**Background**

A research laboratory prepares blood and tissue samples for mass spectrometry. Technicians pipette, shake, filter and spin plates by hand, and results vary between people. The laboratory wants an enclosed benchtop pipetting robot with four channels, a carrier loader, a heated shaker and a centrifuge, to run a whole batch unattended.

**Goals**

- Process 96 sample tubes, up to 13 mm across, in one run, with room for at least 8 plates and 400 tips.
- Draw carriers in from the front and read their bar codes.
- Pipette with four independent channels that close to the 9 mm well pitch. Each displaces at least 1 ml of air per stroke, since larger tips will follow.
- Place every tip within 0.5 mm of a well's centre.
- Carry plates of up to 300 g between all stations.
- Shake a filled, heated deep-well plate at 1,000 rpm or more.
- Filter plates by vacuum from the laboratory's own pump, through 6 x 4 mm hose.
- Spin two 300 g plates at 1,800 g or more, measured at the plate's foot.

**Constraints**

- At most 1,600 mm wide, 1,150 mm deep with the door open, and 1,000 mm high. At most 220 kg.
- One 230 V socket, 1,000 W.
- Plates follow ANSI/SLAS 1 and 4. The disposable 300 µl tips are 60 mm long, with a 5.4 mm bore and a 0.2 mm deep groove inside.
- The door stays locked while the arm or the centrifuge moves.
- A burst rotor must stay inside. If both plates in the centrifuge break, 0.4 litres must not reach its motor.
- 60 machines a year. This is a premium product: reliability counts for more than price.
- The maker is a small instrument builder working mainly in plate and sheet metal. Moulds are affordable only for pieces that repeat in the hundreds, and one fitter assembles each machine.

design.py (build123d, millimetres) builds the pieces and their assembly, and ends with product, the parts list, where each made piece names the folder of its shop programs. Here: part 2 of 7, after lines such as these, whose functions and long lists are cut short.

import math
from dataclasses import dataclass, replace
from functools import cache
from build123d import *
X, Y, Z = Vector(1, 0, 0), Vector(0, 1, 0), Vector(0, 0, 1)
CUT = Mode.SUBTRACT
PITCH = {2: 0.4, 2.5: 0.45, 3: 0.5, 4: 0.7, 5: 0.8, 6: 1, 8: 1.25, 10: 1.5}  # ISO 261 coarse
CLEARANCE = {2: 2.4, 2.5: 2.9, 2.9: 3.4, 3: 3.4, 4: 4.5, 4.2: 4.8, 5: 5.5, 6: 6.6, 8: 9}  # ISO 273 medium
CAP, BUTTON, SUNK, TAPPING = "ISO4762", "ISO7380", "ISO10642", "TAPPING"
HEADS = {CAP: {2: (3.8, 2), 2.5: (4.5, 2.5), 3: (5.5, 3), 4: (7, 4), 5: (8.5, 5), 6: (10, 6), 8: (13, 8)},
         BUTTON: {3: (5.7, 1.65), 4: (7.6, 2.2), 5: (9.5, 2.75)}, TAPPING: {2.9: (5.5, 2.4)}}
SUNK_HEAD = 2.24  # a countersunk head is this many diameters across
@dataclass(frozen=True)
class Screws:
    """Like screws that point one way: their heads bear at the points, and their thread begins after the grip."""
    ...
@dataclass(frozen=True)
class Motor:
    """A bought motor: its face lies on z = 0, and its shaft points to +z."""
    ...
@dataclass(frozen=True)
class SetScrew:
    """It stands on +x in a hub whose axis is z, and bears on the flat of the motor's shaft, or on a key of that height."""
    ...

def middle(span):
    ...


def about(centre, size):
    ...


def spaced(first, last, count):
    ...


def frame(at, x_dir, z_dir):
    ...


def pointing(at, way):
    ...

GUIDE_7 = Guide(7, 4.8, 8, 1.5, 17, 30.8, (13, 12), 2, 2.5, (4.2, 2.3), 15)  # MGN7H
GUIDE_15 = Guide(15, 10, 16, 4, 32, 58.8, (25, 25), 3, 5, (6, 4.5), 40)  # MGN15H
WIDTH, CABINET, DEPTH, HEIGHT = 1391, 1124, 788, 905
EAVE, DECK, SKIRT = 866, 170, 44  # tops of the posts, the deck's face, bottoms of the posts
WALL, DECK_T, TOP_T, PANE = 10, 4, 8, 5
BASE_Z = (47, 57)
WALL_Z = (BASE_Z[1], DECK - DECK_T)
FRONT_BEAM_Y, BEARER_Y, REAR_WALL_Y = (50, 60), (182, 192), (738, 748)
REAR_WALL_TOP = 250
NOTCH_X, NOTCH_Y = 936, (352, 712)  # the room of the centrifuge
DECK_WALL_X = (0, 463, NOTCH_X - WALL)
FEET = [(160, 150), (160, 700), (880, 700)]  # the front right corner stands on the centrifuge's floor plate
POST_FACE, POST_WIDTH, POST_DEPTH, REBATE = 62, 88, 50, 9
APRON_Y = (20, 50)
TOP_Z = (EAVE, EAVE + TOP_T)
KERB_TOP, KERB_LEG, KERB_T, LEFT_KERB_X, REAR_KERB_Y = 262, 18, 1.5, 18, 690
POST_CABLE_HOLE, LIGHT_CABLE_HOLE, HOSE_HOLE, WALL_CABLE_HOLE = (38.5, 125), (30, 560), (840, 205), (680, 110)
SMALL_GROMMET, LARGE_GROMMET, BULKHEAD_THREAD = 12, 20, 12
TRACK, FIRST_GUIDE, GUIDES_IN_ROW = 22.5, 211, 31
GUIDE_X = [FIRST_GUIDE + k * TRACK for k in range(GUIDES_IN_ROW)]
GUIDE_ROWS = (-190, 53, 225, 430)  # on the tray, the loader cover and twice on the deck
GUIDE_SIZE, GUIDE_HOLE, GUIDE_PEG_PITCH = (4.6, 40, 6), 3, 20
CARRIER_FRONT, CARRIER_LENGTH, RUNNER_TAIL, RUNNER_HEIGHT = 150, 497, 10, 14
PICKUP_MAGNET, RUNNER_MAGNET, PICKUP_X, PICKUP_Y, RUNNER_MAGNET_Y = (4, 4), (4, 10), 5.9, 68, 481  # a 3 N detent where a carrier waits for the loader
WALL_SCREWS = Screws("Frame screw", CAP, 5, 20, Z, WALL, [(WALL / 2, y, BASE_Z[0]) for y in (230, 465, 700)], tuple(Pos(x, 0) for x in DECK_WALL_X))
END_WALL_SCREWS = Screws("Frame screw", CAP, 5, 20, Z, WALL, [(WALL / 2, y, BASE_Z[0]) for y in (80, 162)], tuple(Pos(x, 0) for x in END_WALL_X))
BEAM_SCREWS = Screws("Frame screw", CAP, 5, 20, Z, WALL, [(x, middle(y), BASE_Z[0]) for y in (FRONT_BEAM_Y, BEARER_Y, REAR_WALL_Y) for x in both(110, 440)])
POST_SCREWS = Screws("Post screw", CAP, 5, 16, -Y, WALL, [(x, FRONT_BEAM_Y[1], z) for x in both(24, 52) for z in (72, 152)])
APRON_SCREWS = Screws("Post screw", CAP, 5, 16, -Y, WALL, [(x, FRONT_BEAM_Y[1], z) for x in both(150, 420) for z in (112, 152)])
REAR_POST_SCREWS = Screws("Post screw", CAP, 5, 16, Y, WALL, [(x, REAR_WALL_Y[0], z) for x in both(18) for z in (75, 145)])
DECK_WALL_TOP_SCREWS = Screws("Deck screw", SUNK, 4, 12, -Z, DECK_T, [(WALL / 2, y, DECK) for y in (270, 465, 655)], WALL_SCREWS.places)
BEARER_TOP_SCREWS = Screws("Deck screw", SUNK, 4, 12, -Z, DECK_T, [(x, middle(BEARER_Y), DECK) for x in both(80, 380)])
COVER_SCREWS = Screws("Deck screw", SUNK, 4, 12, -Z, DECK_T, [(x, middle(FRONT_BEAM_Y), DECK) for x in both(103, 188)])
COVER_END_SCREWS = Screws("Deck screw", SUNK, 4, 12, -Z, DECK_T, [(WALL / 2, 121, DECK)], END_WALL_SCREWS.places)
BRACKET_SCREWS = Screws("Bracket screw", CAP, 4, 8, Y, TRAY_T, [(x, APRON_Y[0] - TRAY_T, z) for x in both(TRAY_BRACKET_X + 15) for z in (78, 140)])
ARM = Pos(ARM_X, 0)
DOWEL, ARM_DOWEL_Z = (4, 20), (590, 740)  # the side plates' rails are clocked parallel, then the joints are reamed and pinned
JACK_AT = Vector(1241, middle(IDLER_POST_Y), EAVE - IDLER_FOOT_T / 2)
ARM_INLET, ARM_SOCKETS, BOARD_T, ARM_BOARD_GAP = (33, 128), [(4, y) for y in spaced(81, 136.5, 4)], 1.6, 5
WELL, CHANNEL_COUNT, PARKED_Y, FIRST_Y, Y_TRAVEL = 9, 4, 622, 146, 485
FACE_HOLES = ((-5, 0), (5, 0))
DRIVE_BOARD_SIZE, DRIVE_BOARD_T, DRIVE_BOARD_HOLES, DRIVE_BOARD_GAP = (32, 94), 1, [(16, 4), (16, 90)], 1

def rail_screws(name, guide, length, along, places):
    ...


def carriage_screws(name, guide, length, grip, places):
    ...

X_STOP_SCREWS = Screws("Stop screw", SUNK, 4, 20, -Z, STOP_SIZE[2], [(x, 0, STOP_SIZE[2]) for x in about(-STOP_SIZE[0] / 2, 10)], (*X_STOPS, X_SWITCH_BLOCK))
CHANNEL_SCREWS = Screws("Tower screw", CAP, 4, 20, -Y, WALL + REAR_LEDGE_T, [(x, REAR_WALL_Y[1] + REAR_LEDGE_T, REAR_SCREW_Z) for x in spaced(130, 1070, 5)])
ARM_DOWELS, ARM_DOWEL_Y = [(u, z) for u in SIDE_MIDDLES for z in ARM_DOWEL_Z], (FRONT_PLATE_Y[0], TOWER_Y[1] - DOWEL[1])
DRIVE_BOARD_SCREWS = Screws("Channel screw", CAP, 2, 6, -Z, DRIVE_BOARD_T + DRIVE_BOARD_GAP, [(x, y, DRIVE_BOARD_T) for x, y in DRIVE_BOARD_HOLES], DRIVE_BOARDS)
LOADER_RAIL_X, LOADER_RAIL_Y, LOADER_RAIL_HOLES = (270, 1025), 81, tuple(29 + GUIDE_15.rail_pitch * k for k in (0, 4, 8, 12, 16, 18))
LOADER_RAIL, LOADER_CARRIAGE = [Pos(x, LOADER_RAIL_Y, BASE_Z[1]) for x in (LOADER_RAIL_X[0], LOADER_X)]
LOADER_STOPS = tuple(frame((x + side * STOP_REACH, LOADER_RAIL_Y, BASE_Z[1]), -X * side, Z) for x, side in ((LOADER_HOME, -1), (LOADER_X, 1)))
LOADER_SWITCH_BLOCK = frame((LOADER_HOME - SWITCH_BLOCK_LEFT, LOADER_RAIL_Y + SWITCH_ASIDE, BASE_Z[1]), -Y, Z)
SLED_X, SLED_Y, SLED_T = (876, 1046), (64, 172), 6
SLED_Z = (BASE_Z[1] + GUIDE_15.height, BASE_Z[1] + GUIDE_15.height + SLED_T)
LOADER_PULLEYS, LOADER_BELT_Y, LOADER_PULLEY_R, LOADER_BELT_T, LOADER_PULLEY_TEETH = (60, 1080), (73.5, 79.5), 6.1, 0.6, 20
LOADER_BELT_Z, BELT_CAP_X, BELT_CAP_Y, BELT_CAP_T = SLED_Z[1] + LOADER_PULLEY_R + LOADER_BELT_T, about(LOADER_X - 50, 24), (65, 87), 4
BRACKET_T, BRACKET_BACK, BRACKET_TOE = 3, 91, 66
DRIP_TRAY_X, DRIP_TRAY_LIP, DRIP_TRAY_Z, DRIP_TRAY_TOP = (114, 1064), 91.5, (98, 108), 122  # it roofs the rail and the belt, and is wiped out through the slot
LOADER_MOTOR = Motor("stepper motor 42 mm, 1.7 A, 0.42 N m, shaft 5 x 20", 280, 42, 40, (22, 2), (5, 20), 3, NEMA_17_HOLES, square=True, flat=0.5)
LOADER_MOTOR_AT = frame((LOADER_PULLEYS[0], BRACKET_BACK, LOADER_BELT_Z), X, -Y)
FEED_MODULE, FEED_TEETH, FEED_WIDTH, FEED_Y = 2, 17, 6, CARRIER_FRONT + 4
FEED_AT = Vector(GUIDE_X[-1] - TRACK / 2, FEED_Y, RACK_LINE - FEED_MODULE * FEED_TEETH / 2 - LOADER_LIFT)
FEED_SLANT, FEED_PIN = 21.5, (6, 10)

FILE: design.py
FEED_GEAR_HUB = (10, FEED_PIN[1] - FEED_WIDTH - 0.2)
FEED_STEP = Vector(0, -FEED_MODULE * FEED_TEETH, 0).rotate(Axis.X, FEED_SLANT)
FEED_GEARS = (FEED_AT + FEED_STEP, FEED_AT + Y * 2 * FEED_STEP.Y)
FEED_GEAR_TURNS = (2 * FEED_SLANT - 180 / FEED_TEETH, -4 * FEED_SLANT)
LIFT_Y, LIFT_RAIL_Z, LIFT_CARRIAGE_Z = 108, (104, 160), 131
LIFT_RAIL_HOLES = (5, 5 + 3 * GUIDE_7.rail_pitch)
LIFT_X, LIFT_Z, LIFT_WALL, LIFT_SPAN, LIFT_FOOT_Y = (FEED_AT.X + FEED_PIN[1] - FEED_WIDTH / 2, 912), (109, 159), 4, (82, 168), (122, 144)
UPRIGHT_X, LIFT_SCREW = LIFT_X[0] + LIFT_WALL + GUIDE_7.height, (903, middle(LIFT_FOOT_Y))
LIFT_RAIL, LIFT_CARRIAGE = [frame((UPRIGHT_X, LIFT_Y, z), Z, -X) for z in (LIFT_RAIL_Z[0], LIFT_CARRIAGE_Z)]
LIFT_MOTOR = Motor("lead screw stepper motor 22 mm, 0.02 N m, screw 5 x 2", 60, 22, 26, (8, 1), (5, 32), 3, ((0, -7), (0, 7)), stands=True)
LIFT_MOTOR_AT = Pos(*LIFT_SCREW, SLED_Z[1] + LIFT_MOTOR.length)
FEED_MOTOR = Motor("geared stepper motor 22 mm, planetary 19:1, 0.5 N m", 110, 22, 50, (10, 1.5), (4, 20), 2, ((-8.5, 0), (8.5, 0)), flat=0.5)
FEED_WHEEL, FEED_HUB, FEED_SET_SCREW = frame(FEED_AT, Z, -X), (12, 5), SetScrew(FEED_MOTOR, 3, 4, 5.5)
FEED_MOTOR_AT = frame((LIFT_X[0] + LIFT_WALL, FEED_AT.Y, FEED_AT.Z), Y, -X)
HOLDER_X, HOLDER_Y, HOLDER_TOP, HOLDER_COLUMN, HOLDER_WALL = (942, SLED_X[1]), (102, 145), 278, 1025, 3
SCANNER_SIZE, SCANNER_CORNER, SCANNER_TILT = (82, 41, 68), (942, 99, 213), 4
SCANNER = Pos(SCANNER_CORNER) * Rot(0, -SCANNER_TILT, 0)
SCANNER_HOLES = [(25, 34), (65, 34)]
LEAD_D, BAND_Y, BAND_NOTCH, CLAMP_SIZE, RISER_HEIGHT = 3.5, (154, 158, 162), (575, 601), (12, 28, 6), 24  # the three leads roll as one band between two clamps
BAND_CLAMPS = (Pos(554, BAND_Y[1], BASE_Z[1]), Pos(884, BAND_Y[1], SLED_Z[1] + RISER_HEIGHT))

LOADER_RAIL_SCREWS = rail_screws("Rail screw", GUIDE_15, 12, LOADER_RAIL_HOLES, (LOADER_RAIL,))
LOADER_STOP_SCREWS = replace(X_STOP_SCREWS, places=(*LOADER_STOPS, LOADER_SWITCH_BLOCK))
DRIP_TRAY_SCREWS = Screws("Panel screw", BUTTON, 4, 8, -Y, KERB_T, [(x, FRONT_BEAM_Y[1] + KERB_T, DRIP_TRAY_TOP - 7) for x in spaced(DRIP_TRAY_X[0] + 10, DRIP_TRAY_X[1] - 10, 4)])
LOADER_BRACKET_SCREWS = Screws("Loader bracket screw", CAP, 4, 12, -Z, BRACKET_T, [(x, 75, BASE_Z[1] + BRACKET_T) for x in about(0, 32)], tuple(Pos(x, 0) for x in LOADER_PULLEYS))
LOADER_MOTOR_SCREWS = Screws("Loader motor screw", CAP, 3, 6, -Z, BRACKET_T, [(x, y, BRACKET_T) for x, y in LOADER_MOTOR.holes], (LOADER_MOTOR_AT,))
SLED_SCREWS = carriage_screws("Sled screw", GUIDE_15, 10, SLED_T, (LOADER_CARRIAGE,))
BELT_CAP_SCREWS = Screws("Sled screw", CAP, 3, 10, -Z, BELT_CAP_T, [(middle(BELT_CAP_X), y, SLED_Z[1] + BELT_CAP_T) for y in about(middle(LOADER_BELT_Y), 14)])
UPRIGHT_SCREWS = Screws("Bracket screw", CAP, 4, 8, -Z, BRACKET_T, [(UPRIGHT_X + 18, y, SLED_Z[1] + BRACKET_T) for y in about(LIFT_Y, 14)])
LIFT_RAIL_SCREWS = rail_screws("Lift rail screw", GUIDE_7, 6, LIFT_RAIL_HOLES, (LIFT_RAIL,))
LIFT_CARRIAGE_SCREWS = carriage_screws("Lift rail screw", GUIDE_7, 6, LIFT_WALL, (LIFT_CARRIAGE,))
LIFT_MOTOR_SCREWS = Screws("Lift motor screw", SUNK, 3, 10, Z, SLED_T, [(LIFT_SCREW[0], LIFT_SCREW[1] + y, SLED_Z[0]) for _, y in LIFT_MOTOR.holes])
FEED_MOTOR_SCREWS = Screws("Lift rail screw", CAP, 2, 6, -Z, LIFT_WALL, [(x, y, LIFT_WALL) for x, y in FEED_MOTOR.holes], (FEED_MOTOR_AT,))
HOLDER_SCREWS = Screws("Loader bracket screw", CAP, 4, 12, -Z, 6, [(x, HOLDER_Y[1] + 9, SLED_Z[1] + 6) for x in about(middle(HOLDER_X), 80)])
SCANNER_SCREWS = Screws("Scanner screw", SUNK, 4, 10, -Y, 5, [(x, SCANNER_SIZE[1] + 5, z) for x, z in SCANNER_HOLES], (SCANNER,))
HOLDER_COVER_SCREWS = Screws("Holder cover screw", TAPPING, 2.9, 9.5, Y, 2, [(x, HOLDER_Y[0] - 2, z) for x, z in ((1030, 238), (1038, 236), (1041, 249), (1039, 267), (1036, 190), (947, 110))])
BAND_SCREWS = Screws("Rail screw", CAP, 3, 12, -Z, CLAMP_SIZE[2], [(0, y, CLAMP_SIZE[2]) for y in about(0, 19)], BAND_CLAMPS[:1])
RISER_SCREWS = Screws("Band riser screw", CAP, 3, 35, -Z, CLAMP_SIZE[2] + RISER_HEIGHT, BAND_SCREWS.points, BAND_CLAMPS[1:])

# Carriers and modules, each drawn from its front left corner on the deck
def on_track(track):
    return Pos(GUIDE_X[0] + (track - 1) * TRACK, CARRIER_FRONT, DECK)


TIP_CARRIER, PLATE_CARRIER, TROUGH_CARRIER, SHAKER_MODULE, VACUUM_MODULE = [on_track(track) for track in (0, 6, 12, 17, 24)]
TUBE_CARRIERS, MODULES = tuple(on_track(track) for track in range(13, 17)), (SHAKER_MODULE, VACUUM_MODULE)
NARROW_CARRIERS = (TROUGH_CARRIER, *TUBE_CARRIERS)
CARRIER_WIDTH, MODULE_WIDTH, CARRIER_GAP, CARRIER_PULL = 6 * TRACK, 7 * TRACK, 0.4, CARRIER_FRONT + RUNNER_MAGNET_Y - PICKUP_Y
NARROW_X = (CARRIER_GAP, TRACK - CARRIER_GAP)
RUNNER_X, RUNNER_HOLES = about(TRACK / 2, 17.5), (12, 30, 70, 239, 298, 335.5, 467)
RUNNER_GAPS, RUNNER_MAGNET_GAP, MAGNET_PRESS = 81, 0.2, 0.1
RUNNERS = (*[place * Pos(x, 0) for place in (TIP_CARRIER, PLATE_CARRIER) for x in (0, CARRIER_WIDTH - TRACK)], *NARROW_CARRIERS)
BOX_T, LID_T, LID_DROP, TIP_CARRIER_TOP, PLATE_CARRIER_TOP = 3, 2, 20, 119, 83
LID_NUT = (3, 5.5, 2.4)
SITES = [56.5 + 96 * k for k in range(5)]
MICROPLATE, DEEP_WELL_HEIGHT = (127.76, 85.48), 42  # ANSI/SLAS 1-2004
WELLS = [(x, y) for x in spaced(-5.5 * WELL, 5.5 * WELL, 12) for y in spaced(-3.5 * WELL, 3.5 * WELL, 8)]  # ANSI/SLAS 4-2004
NEST_SIZE, NEST_FLOOR, NEST_HEIGHT, NEST_WINDOW, NEST_HOLES = (134, 92), 3, 15, (100, 66), 110
RACK_WINDOW, RACK_SIZE, RACK_LATCH, RACK_LUGS = (112, 76), (122, 84, 8), (16, 3, 1.5), (80, 5, 3)
HANDLE_LENGTH, HANDLE_TOP, TUBE_FIRST, TUBE_PITCH, TUBE_WELL, TUBE_BLOCK_TOP, TROUGH_BLOCK_TOP = 41, 65, 52, 18.7, 15.5, 106, 99
TUBE_BLOCK_LENGTH, TROUGH_PITCH, TROUGH_SIZE, TROUGH_TOP = (CARRIER_LENGTH - HANDLE_LENGTH) / 2, (CARRIER_LENGTH - HANDLE_LENGTH) / 5, (17, 85, 64), 118
WELL_FILLET = 1.5  # at the foot of the tube wells
TUBE_BLOCKS = tuple(place * Pos(0, y) for place in TUBE_CARRIERS for y in (0, TUBE_BLOCK_LENGTH))
TROUGH_SITES = [HANDLE_LENGTH + (k + 0.5) * TROUGH_PITCH for k in range(5)]
MODULE_Z, MODULE_RAIL_Y, MODULE_HOLES = (RUNNER_HEIGHT, 20), (28, CARRIER_LENGTH), (118, 488)
PEDESTAL_Y, PEDESTAL_TOP, PEDESTAL_SITES, PEDESTAL_INSET = (126, 478), 78, (180, 297, 414), 6
UNIT_AT = Vector(MODULE_WIDTH / 2, 57, MODULE_Z[1])
SHAKER, MANIFOLD = SHAKER_MODULE * Pos(UNIT_AT), VACUUM_MODULE * Pos(UNIT_AT)

# Shaker and vacuum manifold, from the middle of their undersides
SHAKER_FOOT, SHAKER_CROWN, SHAKER_HEIGHT, SHAKER_PLINTH, SHAKER_WALL = (149, 110), (134, 102), 61, 22, 3
SHAKER_VENTS, SHAKER_VENT_SIZE = spaced(-19, 61, 10), (4.5, 19)
THROW, LINK_Z, LINK_PLAY, LINK_SIZE, LINK_ARM, LINK_PINS, LINK_PIN, RECESS = 1.5, (51, 56), 0.2, 72, 14, 56, (5, 12), (96, 80)
HOUSING_PIN_Z, BASIN_RIM_Z, CRANK_HOLE, HEATER_HOLE_X, SCUPPER_X = LINK_Z[1] - 0.5 - LINK_PIN[1], 55, 17, -42, (2, 14)  # what runs under the platform leaves by the scupper, below the rims of both holes
SHAKER_LEAD, SHAKER_LEAD_X = 5, 42
PLATFORM_Z, PLATFORM_BOSS, HEATER_AT, HEATER = (SHAKER_HEIGHT + 0.5, 65), 66, (-16, 58.7), (4.1, 50)
SHAKER_BEARING = (10, 13, 19, 5)  # 6800: bore, inner ring, outside, width
SHAKER_MOTOR = Motor("flat DC motor 45 mm, 24 V 20 W, 0.06 N m, 3000 rpm, with encoder and index", 170, 45, 28, (14, 1), (6, 15), 4, ((0, -15), (0, 15)), stands=True, flat=0.5)
COUNTERWEIGHT_Z, COUNTERWEIGHT_R = (31, 45), 19  # balances the platform with a plate and 50 ml in it
SHAKER_SET_SCREW, CRANK_WASHER = SetScrew(SHAKER_MOTOR, 4, 6, 39.5), (12, 4.3, 1)
NEST_PLAY, CLAMP_X, CLAMP_T, CLAMP_Y, CLAMP_PIVOT, CLAMP_TAIL_Y, CLAMP_TAIL_Z, CLAMP_SWING = 0.6, 42, 11.6, (46.5, 54.5), (50.5, 80), (48, 52), 33, 6
EAR_Y, EAR_TOP, EAR_WINDOW_Y, CLAMP_SPRING, CLAMP_SPRING_Y, CLAMP_SPRING_Z = (46.3, 63), 84, (43, 59.5), (5, 0.7), 50, 68
SOLENOID_SIZE, SOLENOID_PIN, SOLENOID_STROKE, SOLENOID_Z, NICHE_Y, NICHE_WIDTH, NICHE_FLOOR = (19, 36), (4, 5.5), 8, 37, (39, 44), 24, 24
PLATFORM = SHAKER * Pos(THROW, 0)
SOLENOID = SHAKER * frame((CLAMP_X, NICHE_Y[0], SOLENOID_Z), X, Y)
DOWELS = (*[ARM * pointing((u, y, z), Y) for y in ARM_DOWEL_Y for u, z in ARM_DOWELS], Pos(JACK_AT.X, JACK_AT.Y, TOP_Z[1] - DOWEL[1]), PLATFORM * pointing((CLAMP_X - DOWEL[1] / 2, *CLAMP_PIVOT), X))
SHAKER_BOARD = SHAKER * Pos(-66, -DRIVE_BOARD_SIZE[1] / 2, DRIVE_BOARD_GAP)
MANIFOLD_SIZE, MANIFOLD_ROOM, MANIFOLD_FLOOR, MANIFOLD_PORT = (150, 110, 62), (130, 88), 12, (50, 20)
SUMP, MANIFOLD_LEDGE = (118, MANIFOLD_ROOM[1]), 42  # the collection plate stands on a ledge at each end, 10 under the filter plate and high enough for the paddles
MANIFOLD_CORNER = 4.2  # takes the sharpest skirt that ANSI/SLAS 1-2004 allows
COLLAR_PIN, COLLAR_PINS, COLLAR_PIN_HOLE = (4, 20), [(68, 48), (-68, -48)], (4.3, 9)
COLLAR_SIZE, COLLAR_WINDOW, COLLAR_FRAME_T, GASKET_T = (146, 106, 27), (116, 76), 7, 3
VENT_WASHER, VENT_SEAT, FRAME_CORNER = (9, 5.3, 1), (11, 3), 3.2  # the screw is let in, 6 clear of the passing scanner
COLLARS = (MANIFOLD * Pos(0, 0, MANIFOLD_SIZE[2] + GASKET_T), VACUUM_MODULE * Pos(UNIT_AT.X, PEDESTAL_SITES[0], PEDESTAL_TOP))
NESTS = (*[PLATE_CARRIER * Pos(CARRIER_WIDTH / 2, y, PLATE_CARRIER_TOP) for y in SITES], *[SHAKER_MODULE * Pos(UNIT_AT.X, y, PEDESTAL_TOP) for y in PEDESTAL_SITES],
         *[VACUUM_MODULE * Pos(UNIT_AT.X, y, PEDESTAL_TOP) for y in PEDESTAL_SITES[1:]])
SHAKER_NEST = PLATFORM * Pos(0, 0, PLATFORM_Z[1])
TIP_RACKS = [TIP_CARRIER * Pos(CARRIER_WIDTH / 2, y, TIP_CARRIER_TOP) for y in SITES]

# Tool post and waste edge
WASTE_X, WASTE_POST_Y, WASTE_POST_DEPTH, WASTE_TOP, WASTE_PLATE_T = (893, 923), (206, 636), 20, 281, 2
TOOL_HOLDER_SIZE, TOOL_POCKET, PADDLE_SIZE, SOCKET = (37, 29, 23), (30.4, 20, 17), (30, 8.6, 20), (8, 6, 16)
LEAD_IN = {"Tool holder": 1, "Collar frame": 1.5, "Bucket": 2}  # bevels at 45 degrees
SOCKET_MOUTH, SOCKET_GROOVE = 0.8, (4.2, 5.3)
PAD_SIZE = (22, 1, 16)  # two channels squeeze a plate between these with 8 N, set by their motors' current
TOOL_HOLDER = Pos(middle(WASTE_X) + 2, WASTE_POST_Y[0], WASTE_TOP)
PADDLES = [TOOL_HOLDER * Rot(0, 0, turn) * Pos(0, -5.5, TOOL_HOLDER_SIZE[2] - TOOL_POCKET[2]) for turn in (0, 180)]


def runner_screws(name, along, places):
    return Screws(name, TAPPING, 2.9, 9.5, -Z, BOX_T, [(TRACK / 2, y, RUNNER_HEIGHT + BOX_T) for y in along], places)


def lid_screws(name, length, grip, lid):
    sides = (lid, lid * Pos(CARRIER_WIDTH, CARRIER_LENGTH) * Rot(0, 0, 180))
    return Screws(name, SUNK, 3, length, X, grip, [(CARRIER_GAP, y, -13) for y in (40, CARRIER_LENGTH - 40)], sides)


def nest_screws(name, places):
    return Screws(name, SUNK, 3, 6, -Z, NEST_FLOOR, [(x, 0, NEST_FLOOR) for x in about(0, NEST_HOLES)], places)


BOX_SCREWS = runner_screws("Runner screw", RUNNER_HOLES[1::5] + RUNNER_HOLES[3:4], RUNNERS[:4])
CARRIER_HANDLE_SCREWS = runner_screws("Runner screw", RUNNER_HOLES[:2], NARROW_CARRIERS)
TUBE_BLOCK_SCREWS = runner_screws("Runner screw", RUNNER_HOLES[2:4], TUBE_BLOCKS)
TROUGH_BLOCK_SCREWS = runner_screws("Runner screw", RUNNER_HOLES[2:3] + RUNNER_HOLES[4:], (TROUGH_CARRIER,))
LIDS = (TIP_CARRIER * Pos(0, 0, TIP_CARRIER_TOP), PLATE_CARRIER * Pos(0, 0, PLATE_CARRIER_TOP))
TIP_LID_SCREWS = lid_screws("Tip lid screw", 8, BOX_T + LID_T, LIDS[0])
PLATE_LID_SCREWS = lid_screws("Plate lid screw", 6, BOX_T, LIDS[1])
NEST_SCREWS = nest_screws("Nest screw", (*NESTS, SHAKER_NEST))
MODULE_SCREWS = Screws("Module screw", SUNK, 4, 25, -Z, MODULE_Z[1], [(x, y, MODULE_Z[1]) for x in about(UNIT_AT.X, MODULE_WIDTH - TRACK) for y in MODULE_HOLES], MODULES)
PEDESTAL_SCREWS = Screws("Pedestal screw", CAP, 3, 10, Z, 6, [(x, y, MODULE_Z[0]) for x in about(UNIT_AT.X, 108) for y in (160, 444)], MODULES)
UNIT_SCREWS = Screws("Unit screw", TAPPING, 2.9, 16, Z, 6, [(x, y, -6) for x in about(0, 58) for y in about(0, 98)], (SHAKER,))
MANIFOLD_SCREWS = Screws("Manifold screw", CAP, 3, 12, Z, UNIT_SCREWS.grip, UNIT_SCREWS.points, (MANIFOLD,))
SHAKER_MOTOR_SCREWS = Screws("Shaker motor screw", SUNK, 4, 12, Z, 6, [(x, y, -6) for x, y in SHAKER_MOTOR.holes], (SHAKER,))
CRANK_SCREW = Screws("Crank screw", BUTTON, 4, 10, -Z, CRANK_WASHER[2], [(THROW, 0, LINK_Z[1] + SHAKER_BEARING[3] + CRANK_WASHER[2])], (SHAKER,))
SHAKER_BOARD_SCREWS = replace(DRIVE_BOARD_SCREWS, places=(SHAKER_BOARD,))
SOLENOID_SCREWS = Screws("Channel screw", CAP, 2, 6, -Z, 2.5, [(x, 0, 2.5) for x in about(0, 14)], (SOLENOID,))
VENT_SCREW = Screws("Vent screw", BUTTON, 5, 8, Y, VENT_WASHER[2], [(-4, VENT_SEAT[1] - MANIFOLD_SIZE[1] / 2 - VENT_WASHER[2], 50)], (MANIFOLD,))
WASTE_POST_SCREWS = Screws("Post screw", CAP, 5, 16, Z, DECK_T, [(0, 0, WALL_Z[1])], tuple(Pos(middle(WASTE_X), y) for y in WASTE_POST_Y))
WASTE_PLATE_SCREWS = Screws("Panel screw", BUTTON, 4, 8, X, WASTE_PLATE_T, [(WASTE_X[0] - middle(WASTE_X) - WASTE_PLATE_T, 0, z) for z in (215, 260)], WASTE_POST_SCREWS.places)
TOOL_HOLDER_SCREWS = Screws("Tool holder screw", SUNK, 4, 12, -Z, TOOL_HOLDER_SIZE[2] - TOOL_POCKET[2], [(x, 0, TOOL_HOLDER_SIZE[2] - TOOL_POCKET[2]) for x in about(0, 14)], (TOOL_HOLDER,))

# Centrifuge, from its axis on the bench
CENTRIFUGE = Pos(1105, 535)
FLOOR_X, FLOOR_Y, FLOOR_T = (930, 1378), (122, 712), 8
DOCK_X, DOCK_SIZE, DOCK_Y = (951, 977), (25, 40), 145
DRUM_R, DRUM_T, DRUM_TOP, RING_WIDTH, RING_T, CENTRIFUGE_LID_T = 162, 3, 290, 10, 8, 8
RING_R, LID_TOP = DRUM_R - DRUM_T, DRUM_TOP + CENTRIFUGE_LID_T
LID_ANGLES = range(0, 360, 45)  # a slot lies between each two screws
DRUM_SLOTS, DRUM_SLOT, DRUM_SLOT_Z, DRUM_CABLE_Z = [angle + LID_ANGLES.step / 2 for angle in LID_ANGLES], (34, 5), 277, 73
OPENING, BUCKET_R, HATCH_TRAVEL, HATCH_T = (198, 116), 76, 118, 4
HATCH_Z = (DRUM_TOP - GUIDE_7.height - HATCH_T, DRUM_TOP - GUIDE_7.height)
HATCH_RAIL_Y, HATCH_RAIL_HOLES, HATCH_CARRIAGE_Y = (-10, 143), tuple(5 + GUIDE_7.rail_pitch * k for k in (3, 6, 9)), 7
HATCH_RAIL, HATCH_CARRIAGE = [CENTRIFUGE * frame((0, y, DRUM_TOP), Y, -Z) for y in (HATCH_RAIL_Y[0], HATCH_CARRIAGE_Y)]
HATCH_SCREW_AT, HATCH_NUT_Y, HATCH_LUG_Y = (28, DRUM_TOP - 4), (-13, -5), (115.5, 118.5)
HATCH_MOTOR = Motor("lead screw gear motor 15 mm, 24 V 3 W, 0.008 N m, 3600 rpm, with encoder, screw M3", 28, 15, 24, (5, 1), (3, 131), 2, FACE_HOLES)
HATCH_MOTOR_AT = CENTRIFUGE * frame((HATCH_SCREW_AT[0], HATCH_LUG_Y[1], HATCH_SCREW_AT[1]), X, -Y)
HATCH_LAP, SHOULDER_X, SHOULDER_Y = 3.5, 116, (-50, -32)  # shut, the hatch's two shoulders press a switch each
HATCH_SEAL, HATCH_SEAL_SQUEEZE = (4, 2), 0.2
FRAME_UNDERSIDE = HATCH_Z[1] + HATCH_SEAL[1] - HATCH_SEAL_SQUEEZE
HATCH_LIP_Z, HATCH_WALL_X, HATCH_WALL_Y, HATCH_POST_Y = (HATCH_Z[0] - 4, HATCH_Z[0] - 0.3), (SHOULDER_X + 0.5, 126), (-48, 76), (-146, -138)
MICROSWITCH, MICROSWITCH_HOLES, MICROSWITCH_PRESSED = (19.8, 6.4, 10.2), 9.5, 8  # it switches at 8.4, and may be pressed to 7.9
HATCH_SWITCHES = tuple(CENTRIFUGE * frame((side * 113.5, SHOULDER_Y[0] - MICROSWITCH_PRESSED, FRAME_UNDERSIDE - MICROSWITCH[1] / 2), X * side, Y) for side in (1, -1))
CHAMBER_FLOOR_Z, CHAMBER_COLLAR, SLINGER, SLINGER_Z = (157, 158.5), (51, 48, 10), (62, 3), 169  # the chamber holds 0.6 litres of spill, apart from the motor
LID_CAP_SIZE, LID_CAP_Y = (110, 34, 10), 128
MOTOR_DECK_R, MOTOR_DECK_Z, PILLAR_D, MOUNT = 147, (140, 148), 20, (20, 20)
ROTOR_MOTOR = Motor("brushless servo motor 60 mm, 230 V 400 W, 1.3 N m to 3000 rpm, 4500 rpm at most, with index encoder, preloaded bearings and backlash-free 24 V 1.3 N m holding brake", 1750, 60, 128, (50, 3), (14, 30), 5,
                    tuple((x, y) for x in about(0, 49.5) for y in about(0, 49.5)), square=True, flange=60, flat=3)
HUB_D, HUB_Z, HUB_SPIGOT, ROTOR_Z, ROTOR_BAR, ROTOR_ARM_X, ROTOR_ARM_Y = 40, (152, 210), (16, 4), (210, 234), 40, (76, 100), 92
HUB_SEAT_BORE, SHAFT_CHAMFER = 10, 0.5  # the hub's flat shoulder sits on the end face of the motor's shaft, outside its centre hole
SHAFT_END, HUB_SET_SCREW = MOTOR_DECK_Z[0] + ROTOR_MOTOR.shaft[1], SetScrew(ROTOR_MOTOR, 5, 16, 161)
# A bucket with a 300 g plate pulls 12 kN at 4200 rpm. It hooks over its two greased pins, and lifts out through the hatch
BUCKET_SIZE, BUCKET_Z, BUCKET_FLOOR_Z, BUCKET_POCKET, BUCKET_EAR = (2 * ROTOR_ARM_X[0] - 4, 92), (179, 207), (191, 195), (129, 86.6), (34, 15)
KEELS, PADDLE_NOTCH, HOOK, BUCKET_JOURNAL, BUCKET_PIN = (66, 6), 36, (14.2, 7), (14, 8.7), (12, ROTOR_ARM_X[1] - ROTOR_ARM_X[0])
BUCKETS = tuple(CENTRIFUGE * Rot(0, 0, turn) * Pos(0, -BUCKET_R) for turn in (0, 180))
SERVO_DRIVE_SIZE, SERVO_DRIVE_FOOT, SERVO_DRIVE = (140, 64, 50), (12, 2), CENTRIFUGE * Pos(220, 0, FLOOR_T) * Rot(0, 0, 90)  # outside the drum
SHROUD_X, SHROUD_Y, SHROUD_TOP, SHROUD_T = (-165, 165), (-180, -40), 203, 3

BIN_X, BIN_Y, BIN_TOP, BIN_T, BIN_TAB, BIN_SLOT_Z, BIN_GRIP_Z = (1126, 1341), (30, CENTRIFUGE.position.Y + SHROUD_Y[0]), 206, 1.5, 111, 157, 190
BIN_RIM, BIN_GRIP_END = 8, (BIN_GRIP_Z + 8, 14)
BIN_GUIDE_X, BIN_GUIDE_Y, BIN_GUIDE_TOP = (1343, FLOOR_X[1]), (135, 340), 140


def circle(radius, angles):
    return [(radius * math.cos(math.radians(a)), radius * math.sin(math.radians(a))) for a in angles]


def floor_screws(name, d, length, centres, places=(CENTRIFUGE,)):
    return Screws(name, SUNK, d, length, Z, FLOOR_T, [(x, y, 0) for x, y in centres], places)


PILLARS, RING_HOLES = circle(110, (90, 210, 330)), circle(RING_R - RING_WIDTH / 2, LID_ANGLES)
CLIP_HOLE, CLIP_EYE, CLIP_DROP, CLIP_ANGLES = 4.8, 6, 4.5, range(-20, 340, 30)  # the lid's leads run inside the drum, out of the arm's way
LEAD_CLIPS = [CENTRIFUGE * Rot(0, 0, angle) * Pos(RING_R - RING_WIDTH / 2, 0, DRUM_TOP - RING_T) for angle in CLIP_ANGLES[:8]]
DOCKS = tuple(Pos(x, DOCK_Y) for x in DOCK_X)
DOCK_LOW_SCREWS = floor_screws("Drum screw", 5, 16, [(0, y) for y in about(0, 20)], DOCKS)
DOCK_TOP_SCREWS = Screws("Frame screw", CAP, 5, 20, -Z, WALL, [(0, y, BASE_Z[1]) for y in about(0, 20)], DOCKS)
PILLAR_SCREWS = floor_screws("Pillar screw", 6, 20, PILLARS)
DRUM_SCREWS = floor_screws("Drum screw", 5, 16, RING_HOLES)
SERVO_DRIVE_SCREWS = Screws("Bracket screw", CAP, 4, 8, -Z, SERVO_DRIVE_FOOT[1], [(x, 0, SERVO_DRIVE_FOOT[1]) for x in about(0, SERVO_DRIVE_SIZE[0] + SERVO_DRIVE_FOOT[0])], (SERVO_DRIVE,))
SHROUD_SCREWS = floor_screws("Shroud screw", 3, 12, [(x, SHROUD_Y[0] + 15) for x in about(0, 280)])
BIN_GUIDE_SCREWS = floor_screws("Shroud screw", 3, 12, [(BIN_GUIDE_X[0] + 20, y) for y in about(middle(BIN_GUIDE_Y), 150)], (Location(),))
MOUNT_TOP_SCREWS = Screws("Rubber mount screw", CAP, 6, 14, -Z, 8, [(x, y, MOTOR_DECK_Z[1]) for x, y in PILLARS], (CENTRIFUGE,))
ROTOR_MOTOR_SCREWS = Screws("Rotor motor screw", CAP, 5, 14, Z, 7, [(x, y, MOTOR_DECK_Z[0] - 7) for x, y in ROTOR_MOTOR.holes], (CENTRIFUGE,))
ROTOR_SCREWS = Screws("Rotor screw", CAP, 5, 35, -Z, ROTOR_Z[1] - ROTOR_Z[0], [(x, y, ROTOR_Z[1]) for x, y in circle(14, range(45, 360, 90))], (CENTRIFUGE,))
HUB_SCREW = Screws("Hub screw", CAP, 5, 55, -Z, HUB_Z[1] + HUB_SPIGOT[1] - SHAFT_END, [(0, 0, HUB_Z[1] + HUB_SPIGOT[1])], (CENTRIFUGE,))
CENTRIFUGE_LID_SCREWS = Screws("Drum screw", SUNK, 5, 16, -Z, CENTRIFUGE_LID_T, [(x, y, LID_TOP) for x, y in RING_HOLES], (CENTRIFUGE,))
HATCH_RAIL_SCREWS = rail_screws("Hatch screw", GUIDE_7, 6, HATCH_RAIL_HOLES, (HATCH_RAIL,))
HATCH_SCREWS = carriage_screws("Hatch screw", GUIDE_7, 6, HATCH_T, (HATCH_CARRIAGE,))
HATCH_NUT_SCREWS = Screws("Hatch nut screw", CAP, 2, 8, Z, HATCH_T, [(x, middle(HATCH_NUT_Y), HATCH_Z[0]) for x in about(HATCH_SCREW_AT[0], 11)], (CENTRIFUGE,))
HATCH_MOTOR_SCREWS = Screws("Hatch screw", CAP, 2, 6, -Z, 3, [(x, y, 3) for x, y in FACE_HOLES], (HATCH_MOTOR_AT,))
HATCH_FRAME_SCREWS = Screws("Hatch frame screw", SUNK, 3, 20, Z, DRUM_TOP - HATCH_LIP_Z[0], [(side * x, y, HATCH_LIP_Z[0]) for side in (-1, 1) for x, y in (
    (12, middle(HATCH_POST_Y) + 0.5), *[(middle(HATCH_WALL_X), y) for y in (-40, 14, 68)])], (CENTRIFUGE,))
HATCH_SWITCH_SCREWS = Screws("Hatch switch screw", CAP, 2, 16, Z, DRUM_TOP - FRAME_UNDERSIDE + MICROSWITCH[1],
                             [tuple((place * Pos(x, 0)).position - Z * MICROSWITCH[1] / 2) for place in HATCH_SWITCHES for x in about(0, MICROSWITCH_HOLES)])
LID_CAP_SCREWS = Screws("Lid cap screw", TAPPING, 2.9, 16, Z, CENTRIFUGE_LID_T, [(x, LID_CAP_Y, DRUM_TOP) for x in (-45, -20)], (CENTRIFUGE,))

# Electrics under the deck
SUPPLY_SIZE, SUPPLY_AT, SUPPLY_HOLES = (225, 124, 41), (190, 590), [(x, y) for x in about(0, 150) for y in about(0, 50)]
BATTERY_SIZE, BATTERY_AT = (170, 90, 45), (350, 300)  # it has the supply's pattern of holes
INLET_X, INLET_Z, INLET_BODY, INLET_FLANGE, INLET_HOLES = 70, 130, (27, 31.5), (50, 36, 3), 40
INLET = frame((INLET_X, REAR_WALL_Y[1], INLET_Z), -X, Y)
FAN_AT, FAN_SIZE, FAN_HOLES, FAN_BORE, FAN_HUB = (350, 111), (80, 80, 25), 71.5, 76, 35
FAN = frame((FAN_AT[0], REAR_WALL_Y[0], FAN_AT[1]), X, -Y)
USB_AT, RISER_HOLE = (620, 120), (20, 722)
GLAND_AT, GLAND_THREAD, SHAKER_HOLE_Z = (SHAKER.position.X + SHAKER_LEAD_X, 712), (12, 1.5, 8), 210  # behind the rear kerb, out of the spills
KERB_GROMMETS = [HOSE_HOLE, (GLAND_AT[0], SHAKER_HOLE_Z)]
GROMMETS = [pointing((POST_WIDTH, *LIGHT_CABLE_HOLE), X), *[pointing((x, REAR_KERB_Y - KERB_T, z), -Y) for x, z in KERB_GROMMETS]]
WALL_HOLES = [pointing((x, *WALL_CABLE_HOLE), -X) for x in DECK_WALL_X[1:]]
MASTER_SIZE, MASTER_AT, MASTER_GAP = (160, 110), (500, 486), 10
MASTER_BOARD_HOLES = [(x, y) for x in (4, 67.5, MASTER_SIZE[0] - 4) for y in (4, MASTER_SIZE[1] - 4)]
MASTER_SOCKETS = {"supply": (7, 55), "battery": (7, 20), "hatch": (148, 60), **{name: (x, 7) for name, x in (("light", 16), ("home", 32), ("loader", 56), ("lift", 82), ("feed", 108), ("scanner", 136))},
                  **{name: (x, 102) for name, x in (("fan", 14), ("door", 28), ("X motor", 52), ("arm", 80), ("USB", 102), ("shaker", 122), ("centrifuge", 142))}}
MASTER_HOLES = [(MASTER_AT[0] + x, MASTER_AT[1] + y) for x, y in MASTER_BOARD_HOLES]
MASTER = Pos(*MASTER_AT, BASE_Z[1] + MASTER_GAP)
SUPPLY_SCREWS = Screws("Supply screw", CAP, 4, 14, Z, WALL, [(x, y, BASE_Z[0]) for x, y in SUPPLY_HOLES], (Pos(*SUPPLY_AT), Pos(*BATTERY_AT)))
EARTH_WASHER = (8, 4.3, 0.5)
# Earth points, each with one wire and on a patch that is masked from the powder: six on the base plate, then the floor plate, the rear wall, the deck, and the left post through the front beam
EARTH_POINTS = (*[Pos(x, 675, BASE_Z[1]) for x in spaced(40, 170, 6)], Pos(1290, 660, FLOOR_T), frame((110, REAR_WALL_Y[0], 110), X, -Y), frame((130, 715, WALL_Z[1]), X, -Z),
                frame((60, FRONT_BEAM_Y[1], 135), X, Y))
EARTH_SCREWS = Screws("Earth screw", CAP, 4, 8, -Z, 1.5, [(0, 0, 1.5)], EARTH_POINTS[:-1])
POST_EARTH_SCREW = Screws("Post earth screw", CAP, 4, 20, -Z, 1.5 + WALL, EARTH_SCREWS.points, EARTH_POINTS[-1:])
INLET_SCREWS = Screws("Inlet screw", SUNK, 3, 10, -Z, INLET_FLANGE[2], [(x, 0, INLET_FLANGE[2]) for x in about(0, INLET_HOLES)], (INLET,))
FAN_SCREWS = Screws("Fan screw", BUTTON, 4, 30, -Z, FAN_SIZE[2], [(x, y, FAN_SIZE[2]) for x in about(0, FAN_HOLES) for y in about(0, FAN_HOLES)], (FAN,))
MASTER_SCREWS = Screws("Master board screw", BUTTON, 3, 6, -Z, BOARD_T, [(x, y, BOARD_T) for x, y in MASTER_BOARD_HOLES], (MASTER,))


# Features. An outline lies across its axis, in (y, z), (x, z) or (x, y); a corner's third number is its radius.

def spot(axis, a, b, level):
    return Vector({"x": (level, a, b), "y": (a, level, b), "z": (a, b, level)}[axis])


def profile(axis, outline, level=0):
    corners = [spot(axis, c[0], c[1], level) for c in outline]
    turns = []
    for k, corner in enumerate(corners):
        if len(outline[k]) < 3 or not outline[k][2]:
            turns.append([corner])
            continue
        back, on = (corners[k - 1] - corner).normalized(), (corners[(k + 1) % len(corners)] - corner).normalized()
        half, radius = math.radians(back.get_angle(on)) / 2, outline[k][2]
        leg, sag = radius / math.tan(half), radius / math.sin(half) - radius
        turns.append([corner + back * leg, corner + (back + on).normalized() * sag, corner + on * leg])
    edges = []
    for turn, following in zip(turns, turns[1:] + turns[:1]):
        if len(turn) == 3:
            edges.append(Edge.make_three_point_arc(*turn))
        if (following[0] - turn[-1]).length > 1e-6:
            edges.append(Edge.make_line(turn[-1], following[0]))
    return Face(Wire(edges))


def rectangle(a, b, radius=0):
    return [(a[0], b[0], radius), (a[1], b[0], radius), (a[1], b[1], radius), (a[0], b[1], radius)]


def prism(axis, outline, span, mode=Mode.ADD):
    extrude(profile(axis, outline, span[0]), amount=span[1] - span[0], dir=spot(axis, 0, 0, 1), mode=mode)


def windows(axis, outlines, span):
    extrude(Sketch([profile(axis, o, span[0]) for o in outlines]), amount=span[1] - span[0], dir=spot(axis, 0, 0, 1), mode=CUT)


def block(xs, ys, zs, mode=Mode.ADD):
    with Locations((middle(xs), middle(ys), middle(zs))):
        Box(abs(xs[1] - xs[0]), abs(ys[1] - ys[0]), abs(zs[1] - zs[0]), mode=mode)


def rounds(axis, centres, d, span, mode=Mode.ADD):
    with Locations(*[pointing(spot(axis, a, b, middle(span)), spot(axis, 0, 0, 1)) for a, b in centres]):
        Cylinder(d / 2, abs(span[1] - span[0]), mode=mode)


def holes(axis, centres, d, span):
    rounds(axis, centres, d, span, CUT)


def drilled(centre, d, start, end):
    """An upright hole that ends in the drill's point."""
    point = math.copysign(0.3 * d, end - start)
    revolve(Pos(*centre) * profile("y", [(0, start), (d / 2, start), (d / 2, end), (0, end + point)]), Axis((*centre, 0), Z), mode=CUT)


def tapered(outlines, span, draft, mode=Mode.ADD):
    """Upright prisms that narrow upward, or widen if the draft is negative."""
    extrude(Sketch([profile("z", o, span[0]) for o in outlines]), amount=span[1] - span[0], dir=Z, taper=draft, mode=mode)


def turned(outline, mode=Mode.ADD):
    """A solid of revolution about z, from (radius, z) corners."""
    revolve(profile("y", outline), Axis.Z, mode=mode)


def bent(axis, path, span, thickness, radius):
    """Sheet bent along a path that is one of its faces; the metal lies to the left, or to the right if thickness is negative."""
    ways = [(Vector(b) - Vector(a)).normalized() for a, b in zip(path, path[1:])]
    near, far = [], []
    for point, before, after in zip(path, ways[:1] + ways, ways + ways[-1:]):
        shift = Z.cross(before + after) * (thickness / (1 + before.dot(after)))
        turn = before.cross(after).Z * thickness
        radii = (0, 0) if abs(turn) < 1e-9 else (radius + abs(thickness), radius)[::1 if turn > 0 else -1]
        near.append((*point, radii[0]))
        far.append((point[0] + shift.X, point[1] + shift.Y, radii[1]))
    prism(axis, near + far[::-1], span)


def sunk_along(seats, d, start, end):
    with Locations(*[seat * Pos(0, 0, (start + end) / 2) for seat in seats]):
        Cylinder(d / 2, end - start, mode=CUT)


def through(*sets, d=None):
    """Clearance holes, countersunk for countersunk screws."""
    for s in sets:
        sunk_along(s.seats(), d or CLEARANCE[s.d], 0, s.grip)
        if s.standard == SUNK:
            rim = SUNK_HEAD * s.d / 2
            with Locations(*[seat * Pos(0, 0, (rim - s.d / 2) / 2) for seat in s.seats()]):
                Cone(rim, s.d / 2, rim - s.d / 2, mode=CUT)


def tapped(*sets, depth=None):
    """Tapped holes, blind with a run-out, or right through a wall of that depth; pilot holes for tapping screws."""
    for s in sets:
        if s.standard == TAPPING:
            sunk_along(s.seats(), round(0.8 * s.d, 1), s.grip, s.length + 1.5)
        elif depth:
            sunk_along(s.seats(), s.d, s.grip, s.grip + depth)
        else:
            sunk_along(s.seats(), s.d, s.grip, s.length + 2 * PITCH[s.d])
            sunk_along(s.seats(), s.d - PITCH[s.d], s.grip, s.length + 4 * PITCH[s.d])


def ports(centres, d, span):
    """Screw ports of an upright extrusion: a boss with the thread's core hole."""
    rounds("z", centres, 2 * d, span)
    holes("z", centres, d - PITCH[d], span)


def teeth(module, count, span, backlash):
    """An involute spur gear about z, 20 degrees, with a tooth on +x."""
    pitch, pressure = module * count / 2, math.radians(20)
    base, tip, root = pitch * math.cos(pressure), pitch + module, pitch - 1.25 * module
    involute = lambda angle: math.tan(angle) - angle
    half = lambda r: (math.pi * module / 2 - backlash) / (2 * pitch) + involute(pressure) - involute(math.acos(min(1, base / r)))
    at = lambda r, angle: Vector(r * math.cos(angle), r * math.sin(angle), span[0])
    radii, edges = (max(base, root), pitch + module / 4, tip), []
    for k in range(count):
        a, step = 2 * math.pi * k / count, 2 * math.pi / count
        for side in (-1, 1):
            edges.append(Edge.make_three_point_arc(*[at(r, a + side * half(r)) for r in radii]))
            if root < base:
                edges.append(Edge.make_line(at(root, a + side * half(root)), at(base, a + side * half(base))))
        edges.append(Edge.make_line(at(tip, a - half(tip)), at(tip, a + half(tip))))
        edges.append(Edge.make_line(at(root, a + half(root)), at(root, a + step - half(root))))
    extrude(Face(Wire(edges)), amount=span[1] - span[0], dir=Z)


def rack_gaps(module, first, count, pitch_line, way, backlash):
    """The outlines of a rack's gaps as (along, across); its teeth point toward way."""
    slope, half = math.tan(math.radians(20)), (math.pi * module / 2 + backlash) / 2
    corners = [(-half - 1.1 * module * slope, 1.1), (-half + 1.25 * module * slope, -1.25), (half - 1.25 * module * slope, -1.25), (half + 1.1 * module * slope, 1.1)]
    return [[(first + k * math.pi * module + a, pitch_line + way * b * module) for a, b in corners] for k in range(count)]


# Standard parts

@cache
def screw(standard, d, length):
    r, tip = d / 2, 0.1 * d
    shank = [(0, -length), (r - tip, -length), (r, tip - length)]
    with BuildPart() as piece:
        if standard == SUNK:
            top, rim = 0, SUNK_HEAD * r
            turned(shank + [(r, r - rim), (rim, 0), (0, 0)])
        else:
            across, top = HEADS[standard][d]
            crown = [(across / 2, top - tip), (across / 2 - tip, top)] if standard == CAP else [(across / 2, 0.15 * top), (0.4 * across, 0.65 * top), (0.22 * across, top)]
            turned(shank + [(r, 0), (across / 2, 0), *crown, (0, top)])
        with BuildSketch(Plane.XY.offset(top)):
            RegularPolygon(0.35 * d if standard != CAP else 0.46 * d, 6)
        extrude(amount=-0.4 * d, mode=CUT)
    return piece.part


def fitted(*sets):
    return [seat * Rot(180, 0, 0) * screw(s.standard, s.d, s.length) for s in sets for seat in s.seats()]


@cache
def sleeve(outside, bore, length):
    with BuildPart() as piece:
        turned(rectangle((bore / 2, outside / 2), (0, length)))
    return piece.part


@cache
def dowel(d, length):
    with BuildPart() as piece:
        turned([(0, 0), (0.4 * d, 0), (d / 2, 0.1 * d), (d / 2, length - 0.1 * d), (0.4 * d, length), (0, length)])
    return piece.part


@cache
def set_screw(s):
    d, length = s.d, s.length
    with BuildPart() as piece:
        turned([(0, -length), (0.38 * d, -length), (d / 2, 0.12 * d - length), (d / 2, 0), (0, 0)])
        with BuildSketch():
            RegularPolygon(d / 4, 6, major_radius=False)
        extrude(amount=-0.4 * d, mode=CUT)
    return piece.part


def tightened(s):
    return pointing(s.top(), X) * set_screw(s)


@cache
def nut(d, across, height):
    with BuildPart() as piece:
        with BuildSketch():
            RegularPolygon(across / 2, 6, major_radius=False)
            Circle(d / 2, mode=CUT)
        extrude(amount=height)
    return piece.part


@cache
def grommet(hole, length=4):
    """Its flange lies on z = 0."""
    bore, shank, rim = hole / 2 - 2, hole / 2 + 0.1, hole / 2 + 1.5
    with BuildPart() as piece:
        turned([(bore, -length), (shank - 0.5, -length), (shank, 0.5 - length), (shank, 0), (rim, 0), (rim, 1.5, 1), (bore, 1.5, 1)])
    return piece.part


@cache
def shoulder_screw(d, shoulder, thread, length, head):
    """The shoulder's end is the origin; the thread points to -z."""
    with BuildPart() as piece:
        turned([(0, -length), (thread / 2, -length), (thread / 2, 0), (d / 2, 0), (d / 2, shoulder), (head[0] / 2, shoulder), (head[0] / 2, shoulder + head[1]), (0, shoulder + head[1])])
        with BuildSketch(Plane.XY.offset(shoulder + head[1])):
            RegularPolygon(0.3 * d, 6)
        extrude(amount=-0.6 * head[1], mode=CUT)
    return piece.part


@cache
def rail(guide, length, screws):
    """A profile rail along x from the origin, drilled at its maker's pitch; screws stand at those distances."""
    half, high, first = guide.size / 2, guide.rail_height, screws[0] % guide.rail_pitch
    centres = [(first + k * guide.rail_pitch, 0) for k in range(int((length - first - guide.sink[0]) // guide.rail_pitch) + 1)]
    side = [(half, 0), (half, 0.55 * high), (0.84 * half, 0.62 * high), (0.84 * half, 0.8 * high), (half, 0.87 * high), (half, high)]
    with BuildPart() as piece:
        prism("x", side + [(-y, z) for y, z in side[::-1]], (0, length))
        holes("z", centres, CLEARANCE[guide.screw], (0, high))
        holes("z", centres, guide.sink[0], (high - guide.sink[1], high))
    return piece.part


@cache
def carriage(guide):
    half, high = guide.size / 2 + 0.03, guide.rail_height
    side = [(half, 0), (half, 0.58 * high), (0.86 * half, 0.64 * high), (0.86 * half, 0.78 * high), (half, 0.84 * high), (half, high + 0.05)]
    with BuildPart() as piece:
        block(about(0, guide.length), about(0, guide.width), (guide.gap, guide.height))
        prism("x", side + [(-y, z) for y, z in side[::-1]], about(0, guide.length), CUT)
        holes("z", guide.holes(), guide.screw, (guide.height - guide.thread_depth, guide.height))
    return piece.part


@cache
def motor_case(m):
    with BuildPart() as piece:
        if m.square:
            half, corner = m.d / 2, 0.4 * m.d
            prism("z", [(a * u, b * v) for a, b in ((1, 1), (-1, 1), (-1, -1), (1, -1)) for u, v in ((half, corner), (corner, half))[::a * b]], (-m.length, 0))
        else:
            r, gear, encoder = m.d / 2, -0.3 * m.length, -0.85 * m.length
            grooves = [(r, encoder - 0.3), (r - 0.3, encoder), (r, encoder + 0.3), (r, gear - 0.3), (r - 0.3, gear), (r, gear + 0.3)]
            turned([(0, -m.length), (r - 0.5, -m.length), (r, 0.5 - m.length), *grooves, (r, 0), (0, 0)])
        ear = 7 if m.square else 2
        if m.flange and m.square:
            windows("z", [rectangle(about(x, 13), about(y, 13), 4) for x, y in m.holes], (-m.length, 0))
            prism("z", rectangle(about(0, m.flange), about(0, m.flange), 4), (-ear, 0))
        elif m.flange:
            prism("z", rectangle(about(0, m.flange), about(0, 0.5 * m.d), 0.2 * m.d), (-ear, 0))
        rounds("z", [(0, 0)], m.pilot[0], (0, m.pilot[1]))
        holes("z", [(0, 0)], m.shaft[0] + 0.06, (-0.4 * m.length, m.pilot[1]))
        holes("z", [(0, 0)], 0.6 * m.d + 0.4, (-0.78 * m.length - 0.05, -0.36 * m.length + 0.05))
        holes("z", m.holes, CLEARANCE[m.screw] if m.flange else m.screw, (-ear, 0) if m.flange else m.tapped_span())
    return piece.part


@cache
def motor_rotor(m, journal=None):
    with BuildPart() as piece:
        rounds("z", [(0, 0)], 0.6 * m.d, (-0.78 * m.length, -0.36 * m.length))
        rounds("z", [(0, 0)], m.shaft[0], (-0.4 * m.length, m.shaft[1]))
        if m.flat:
            block((m.shaft[0] / 2 - m.flat, m.shaft[0]), about(0, m.shaft[0]), (m.shaft[1] / 4, m.shaft[1]), CUT)
        if journal:
            rounds("z", [(0, 0)], journal[0], (m.shaft[1], m.shaft[1] + journal[1]))
    return piece.part


def keyed_rotor(m, width, span):
    """Its shaft has a DIN 6885 keyway."""
    with BuildPart() as piece:
        add(motor_rotor(replace(m, flat=0)))
        windows("x", [rectangle(about(0, width), span, width / 2)], (m.shaft[0] / 2 - m.flat, m.shaft[0]))
    return piece.part


@cache
def magnet(d, length):
    with BuildPart() as piece:
        rounds("z", [(0, 0)], d, (0, length))
    return piece.part


# Base

def make_base_plate():
    front, rear = FRONT_BEAM_Y[0], REAR_WALL_Y[1]
    with BuildPart() as piece:
        prism("z", [(0, front), (CABINET, front), (CABINET, NOTCH_Y[0]), (NOTCH_X, NOTCH_Y[0], 5), (NOTCH_X, NOTCH_Y[1], 5), (CABINET, NOTCH_Y[1]), (CABINET, rear), (0, rear)], BASE_Z)
        windows("z", [rectangle(about(x, 12), (260, 440), 6) for x in spaced(560, 840, 8)], BASE_Z)  # air comes in here
        through(WALL_SCREWS, END_WALL_SCREWS, BEAM_SCREWS, SUPPLY_SCREWS, DOCK_TOP_SCREWS)
        tapped(LOADER_RAIL_SCREWS, LOADER_BRACKET_SCREWS, LOADER_STOP_SCREWS, BAND_SCREWS, EARTH_SCREWS, depth=WALL)
        holes("z", MASTER_HOLES, 3, BASE_Z)
        holes("z", FEET, 10, BASE_Z)
    return piece.part


@cache
def make_foot():
    with BuildPart() as piece:
        turned([(0, 0), (20, 0, 2), (20, FLOOR_T), (5, FLOOR_T), (5, BASE_Z[1]), (0, BASE_Z[1])])
    return piece.part


def make_front_beam():
    with BuildPart() as piece:
        block((0, CABINET), FRONT_BEAM_Y, WALL_Z)
        holes("y", [POST_CABLE_HOLE], LARGE_GROMMET, FRONT_BEAM_Y)  # the leads of the switches
        through(POST_SCREWS, APRON_SCREWS, POST_EARTH_SCREW)
        tapped(BEAM_SCREWS, COVER_SCREWS)
        tapped(DRIP_TRAY_SCREWS, depth=WALL)
    return piece.part


def make_deck_bearer():
    with BuildPart() as piece:
        block((0, CABINET), BEARER_Y, WALL_Z)
        windows("y", [rectangle(about(60, 76), (100, 140), 10), rectangle(BAND_NOTCH, (WALL_Z[0] - 10, WALL_Z[0] + 10), 4)], BEARER_Y)  # the loader's leads
        tapped(BEAM_SCREWS, BEARER_TOP_SCREWS)
    return piece.part


def make_rear_wall():
    with BuildPart() as piece:
        block((0, CABINET), REAR_WALL_Y, (WALL_Z[0], REAR_WALL_TOP))
        windows("y", [rectangle(about(INLET_X, INLET_BODY[0] + 0.6), about(INLET_Z, INLET_BODY[1] + 0.6), 1)], REAR_WALL_Y)  # IEC 60320 C14
        windows("y", [rectangle(about(FAN_AT[0] + u, 10), about(FAN_AT[1], tall), 5) for u, tall in ((-20, 54), (0, 72), (20, 54))], REAR_WALL_Y)
        holes("y", [USB_AT], 20, REAR_WALL_Y)
        holes("y", [HOSE_HOLE], BULKHEAD_THREAD, REAR_WALL_Y)
        through(REAR_POST_SCREWS, CHANNEL_SCREWS)
        tapped(BEAM_SCREWS)
        tapped(INLET_SCREWS, FAN_SCREWS, EARTH_SCREWS, depth=WALL)
    return piece.part


def make_outer_wall():  # closed, for the mains terminals lie behind it
    with BuildPart() as piece:
        block((0, WALL), (BEARER_Y[1], REAR_WALL_Y[0]), WALL_Z)
        tapped(WALL_SCREWS.own(), DECK_WALL_TOP_SCREWS.own())
    return piece.part


@cache
def make_deck_wall():
    with BuildPart() as piece:
        add(make_outer_wall())
        windows("x", [rectangle(about(y, 10), (90, 145), 5) for y in spaced(500, 620, 7)], (0, WALL))  # air and the 24 V cables pass
        holes("x", [WALL_CABLE_HOLE], LARGE_GROMMET, (0, WALL))  # the mains
    return piece.part


@cache
def make_end_wall():
    with BuildPart() as piece:
        block((0, WALL), (FRONT_BEAM_Y[1], BEARER_Y[0]), WALL_Z)
        tapped(END_WALL_SCREWS.own(), COVER_END_SCREWS.own())
    return piece.part


def make_apron():
    xs = (POST_WIDTH, CABINET - POST_WIDTH)
    with BuildPart() as piece:
        prism("x", rectangle(APRON_Y, (BASE_Z[0], WALL_Z[1]), 1), xs)
        windows("x", [rectangle((APRON_Y[0] + 4, APRON_Y[1] - 5), (BASE_Z[0] + 4, WALL_Z[1] - 4), 2)], xs)
        windows("x", [rectangle(about(GUIDE_ROWS[1] - GUIDE_PEG_PITCH / 2, 6), about(WALL_Z[1], 3), 0.5)], xs)  # room for the guides' staked heads
        tapped(APRON_SCREWS, BRACKET_SCREWS, depth=5)
    return piece.part


def guide_holes(row, thickness):
    holes("z", [(x, y) for x in GUIDE_X for y in about(row, GUIDE_PEG_PITCH)], GUIDE_HOLE, (DECK - thickness, DECK))
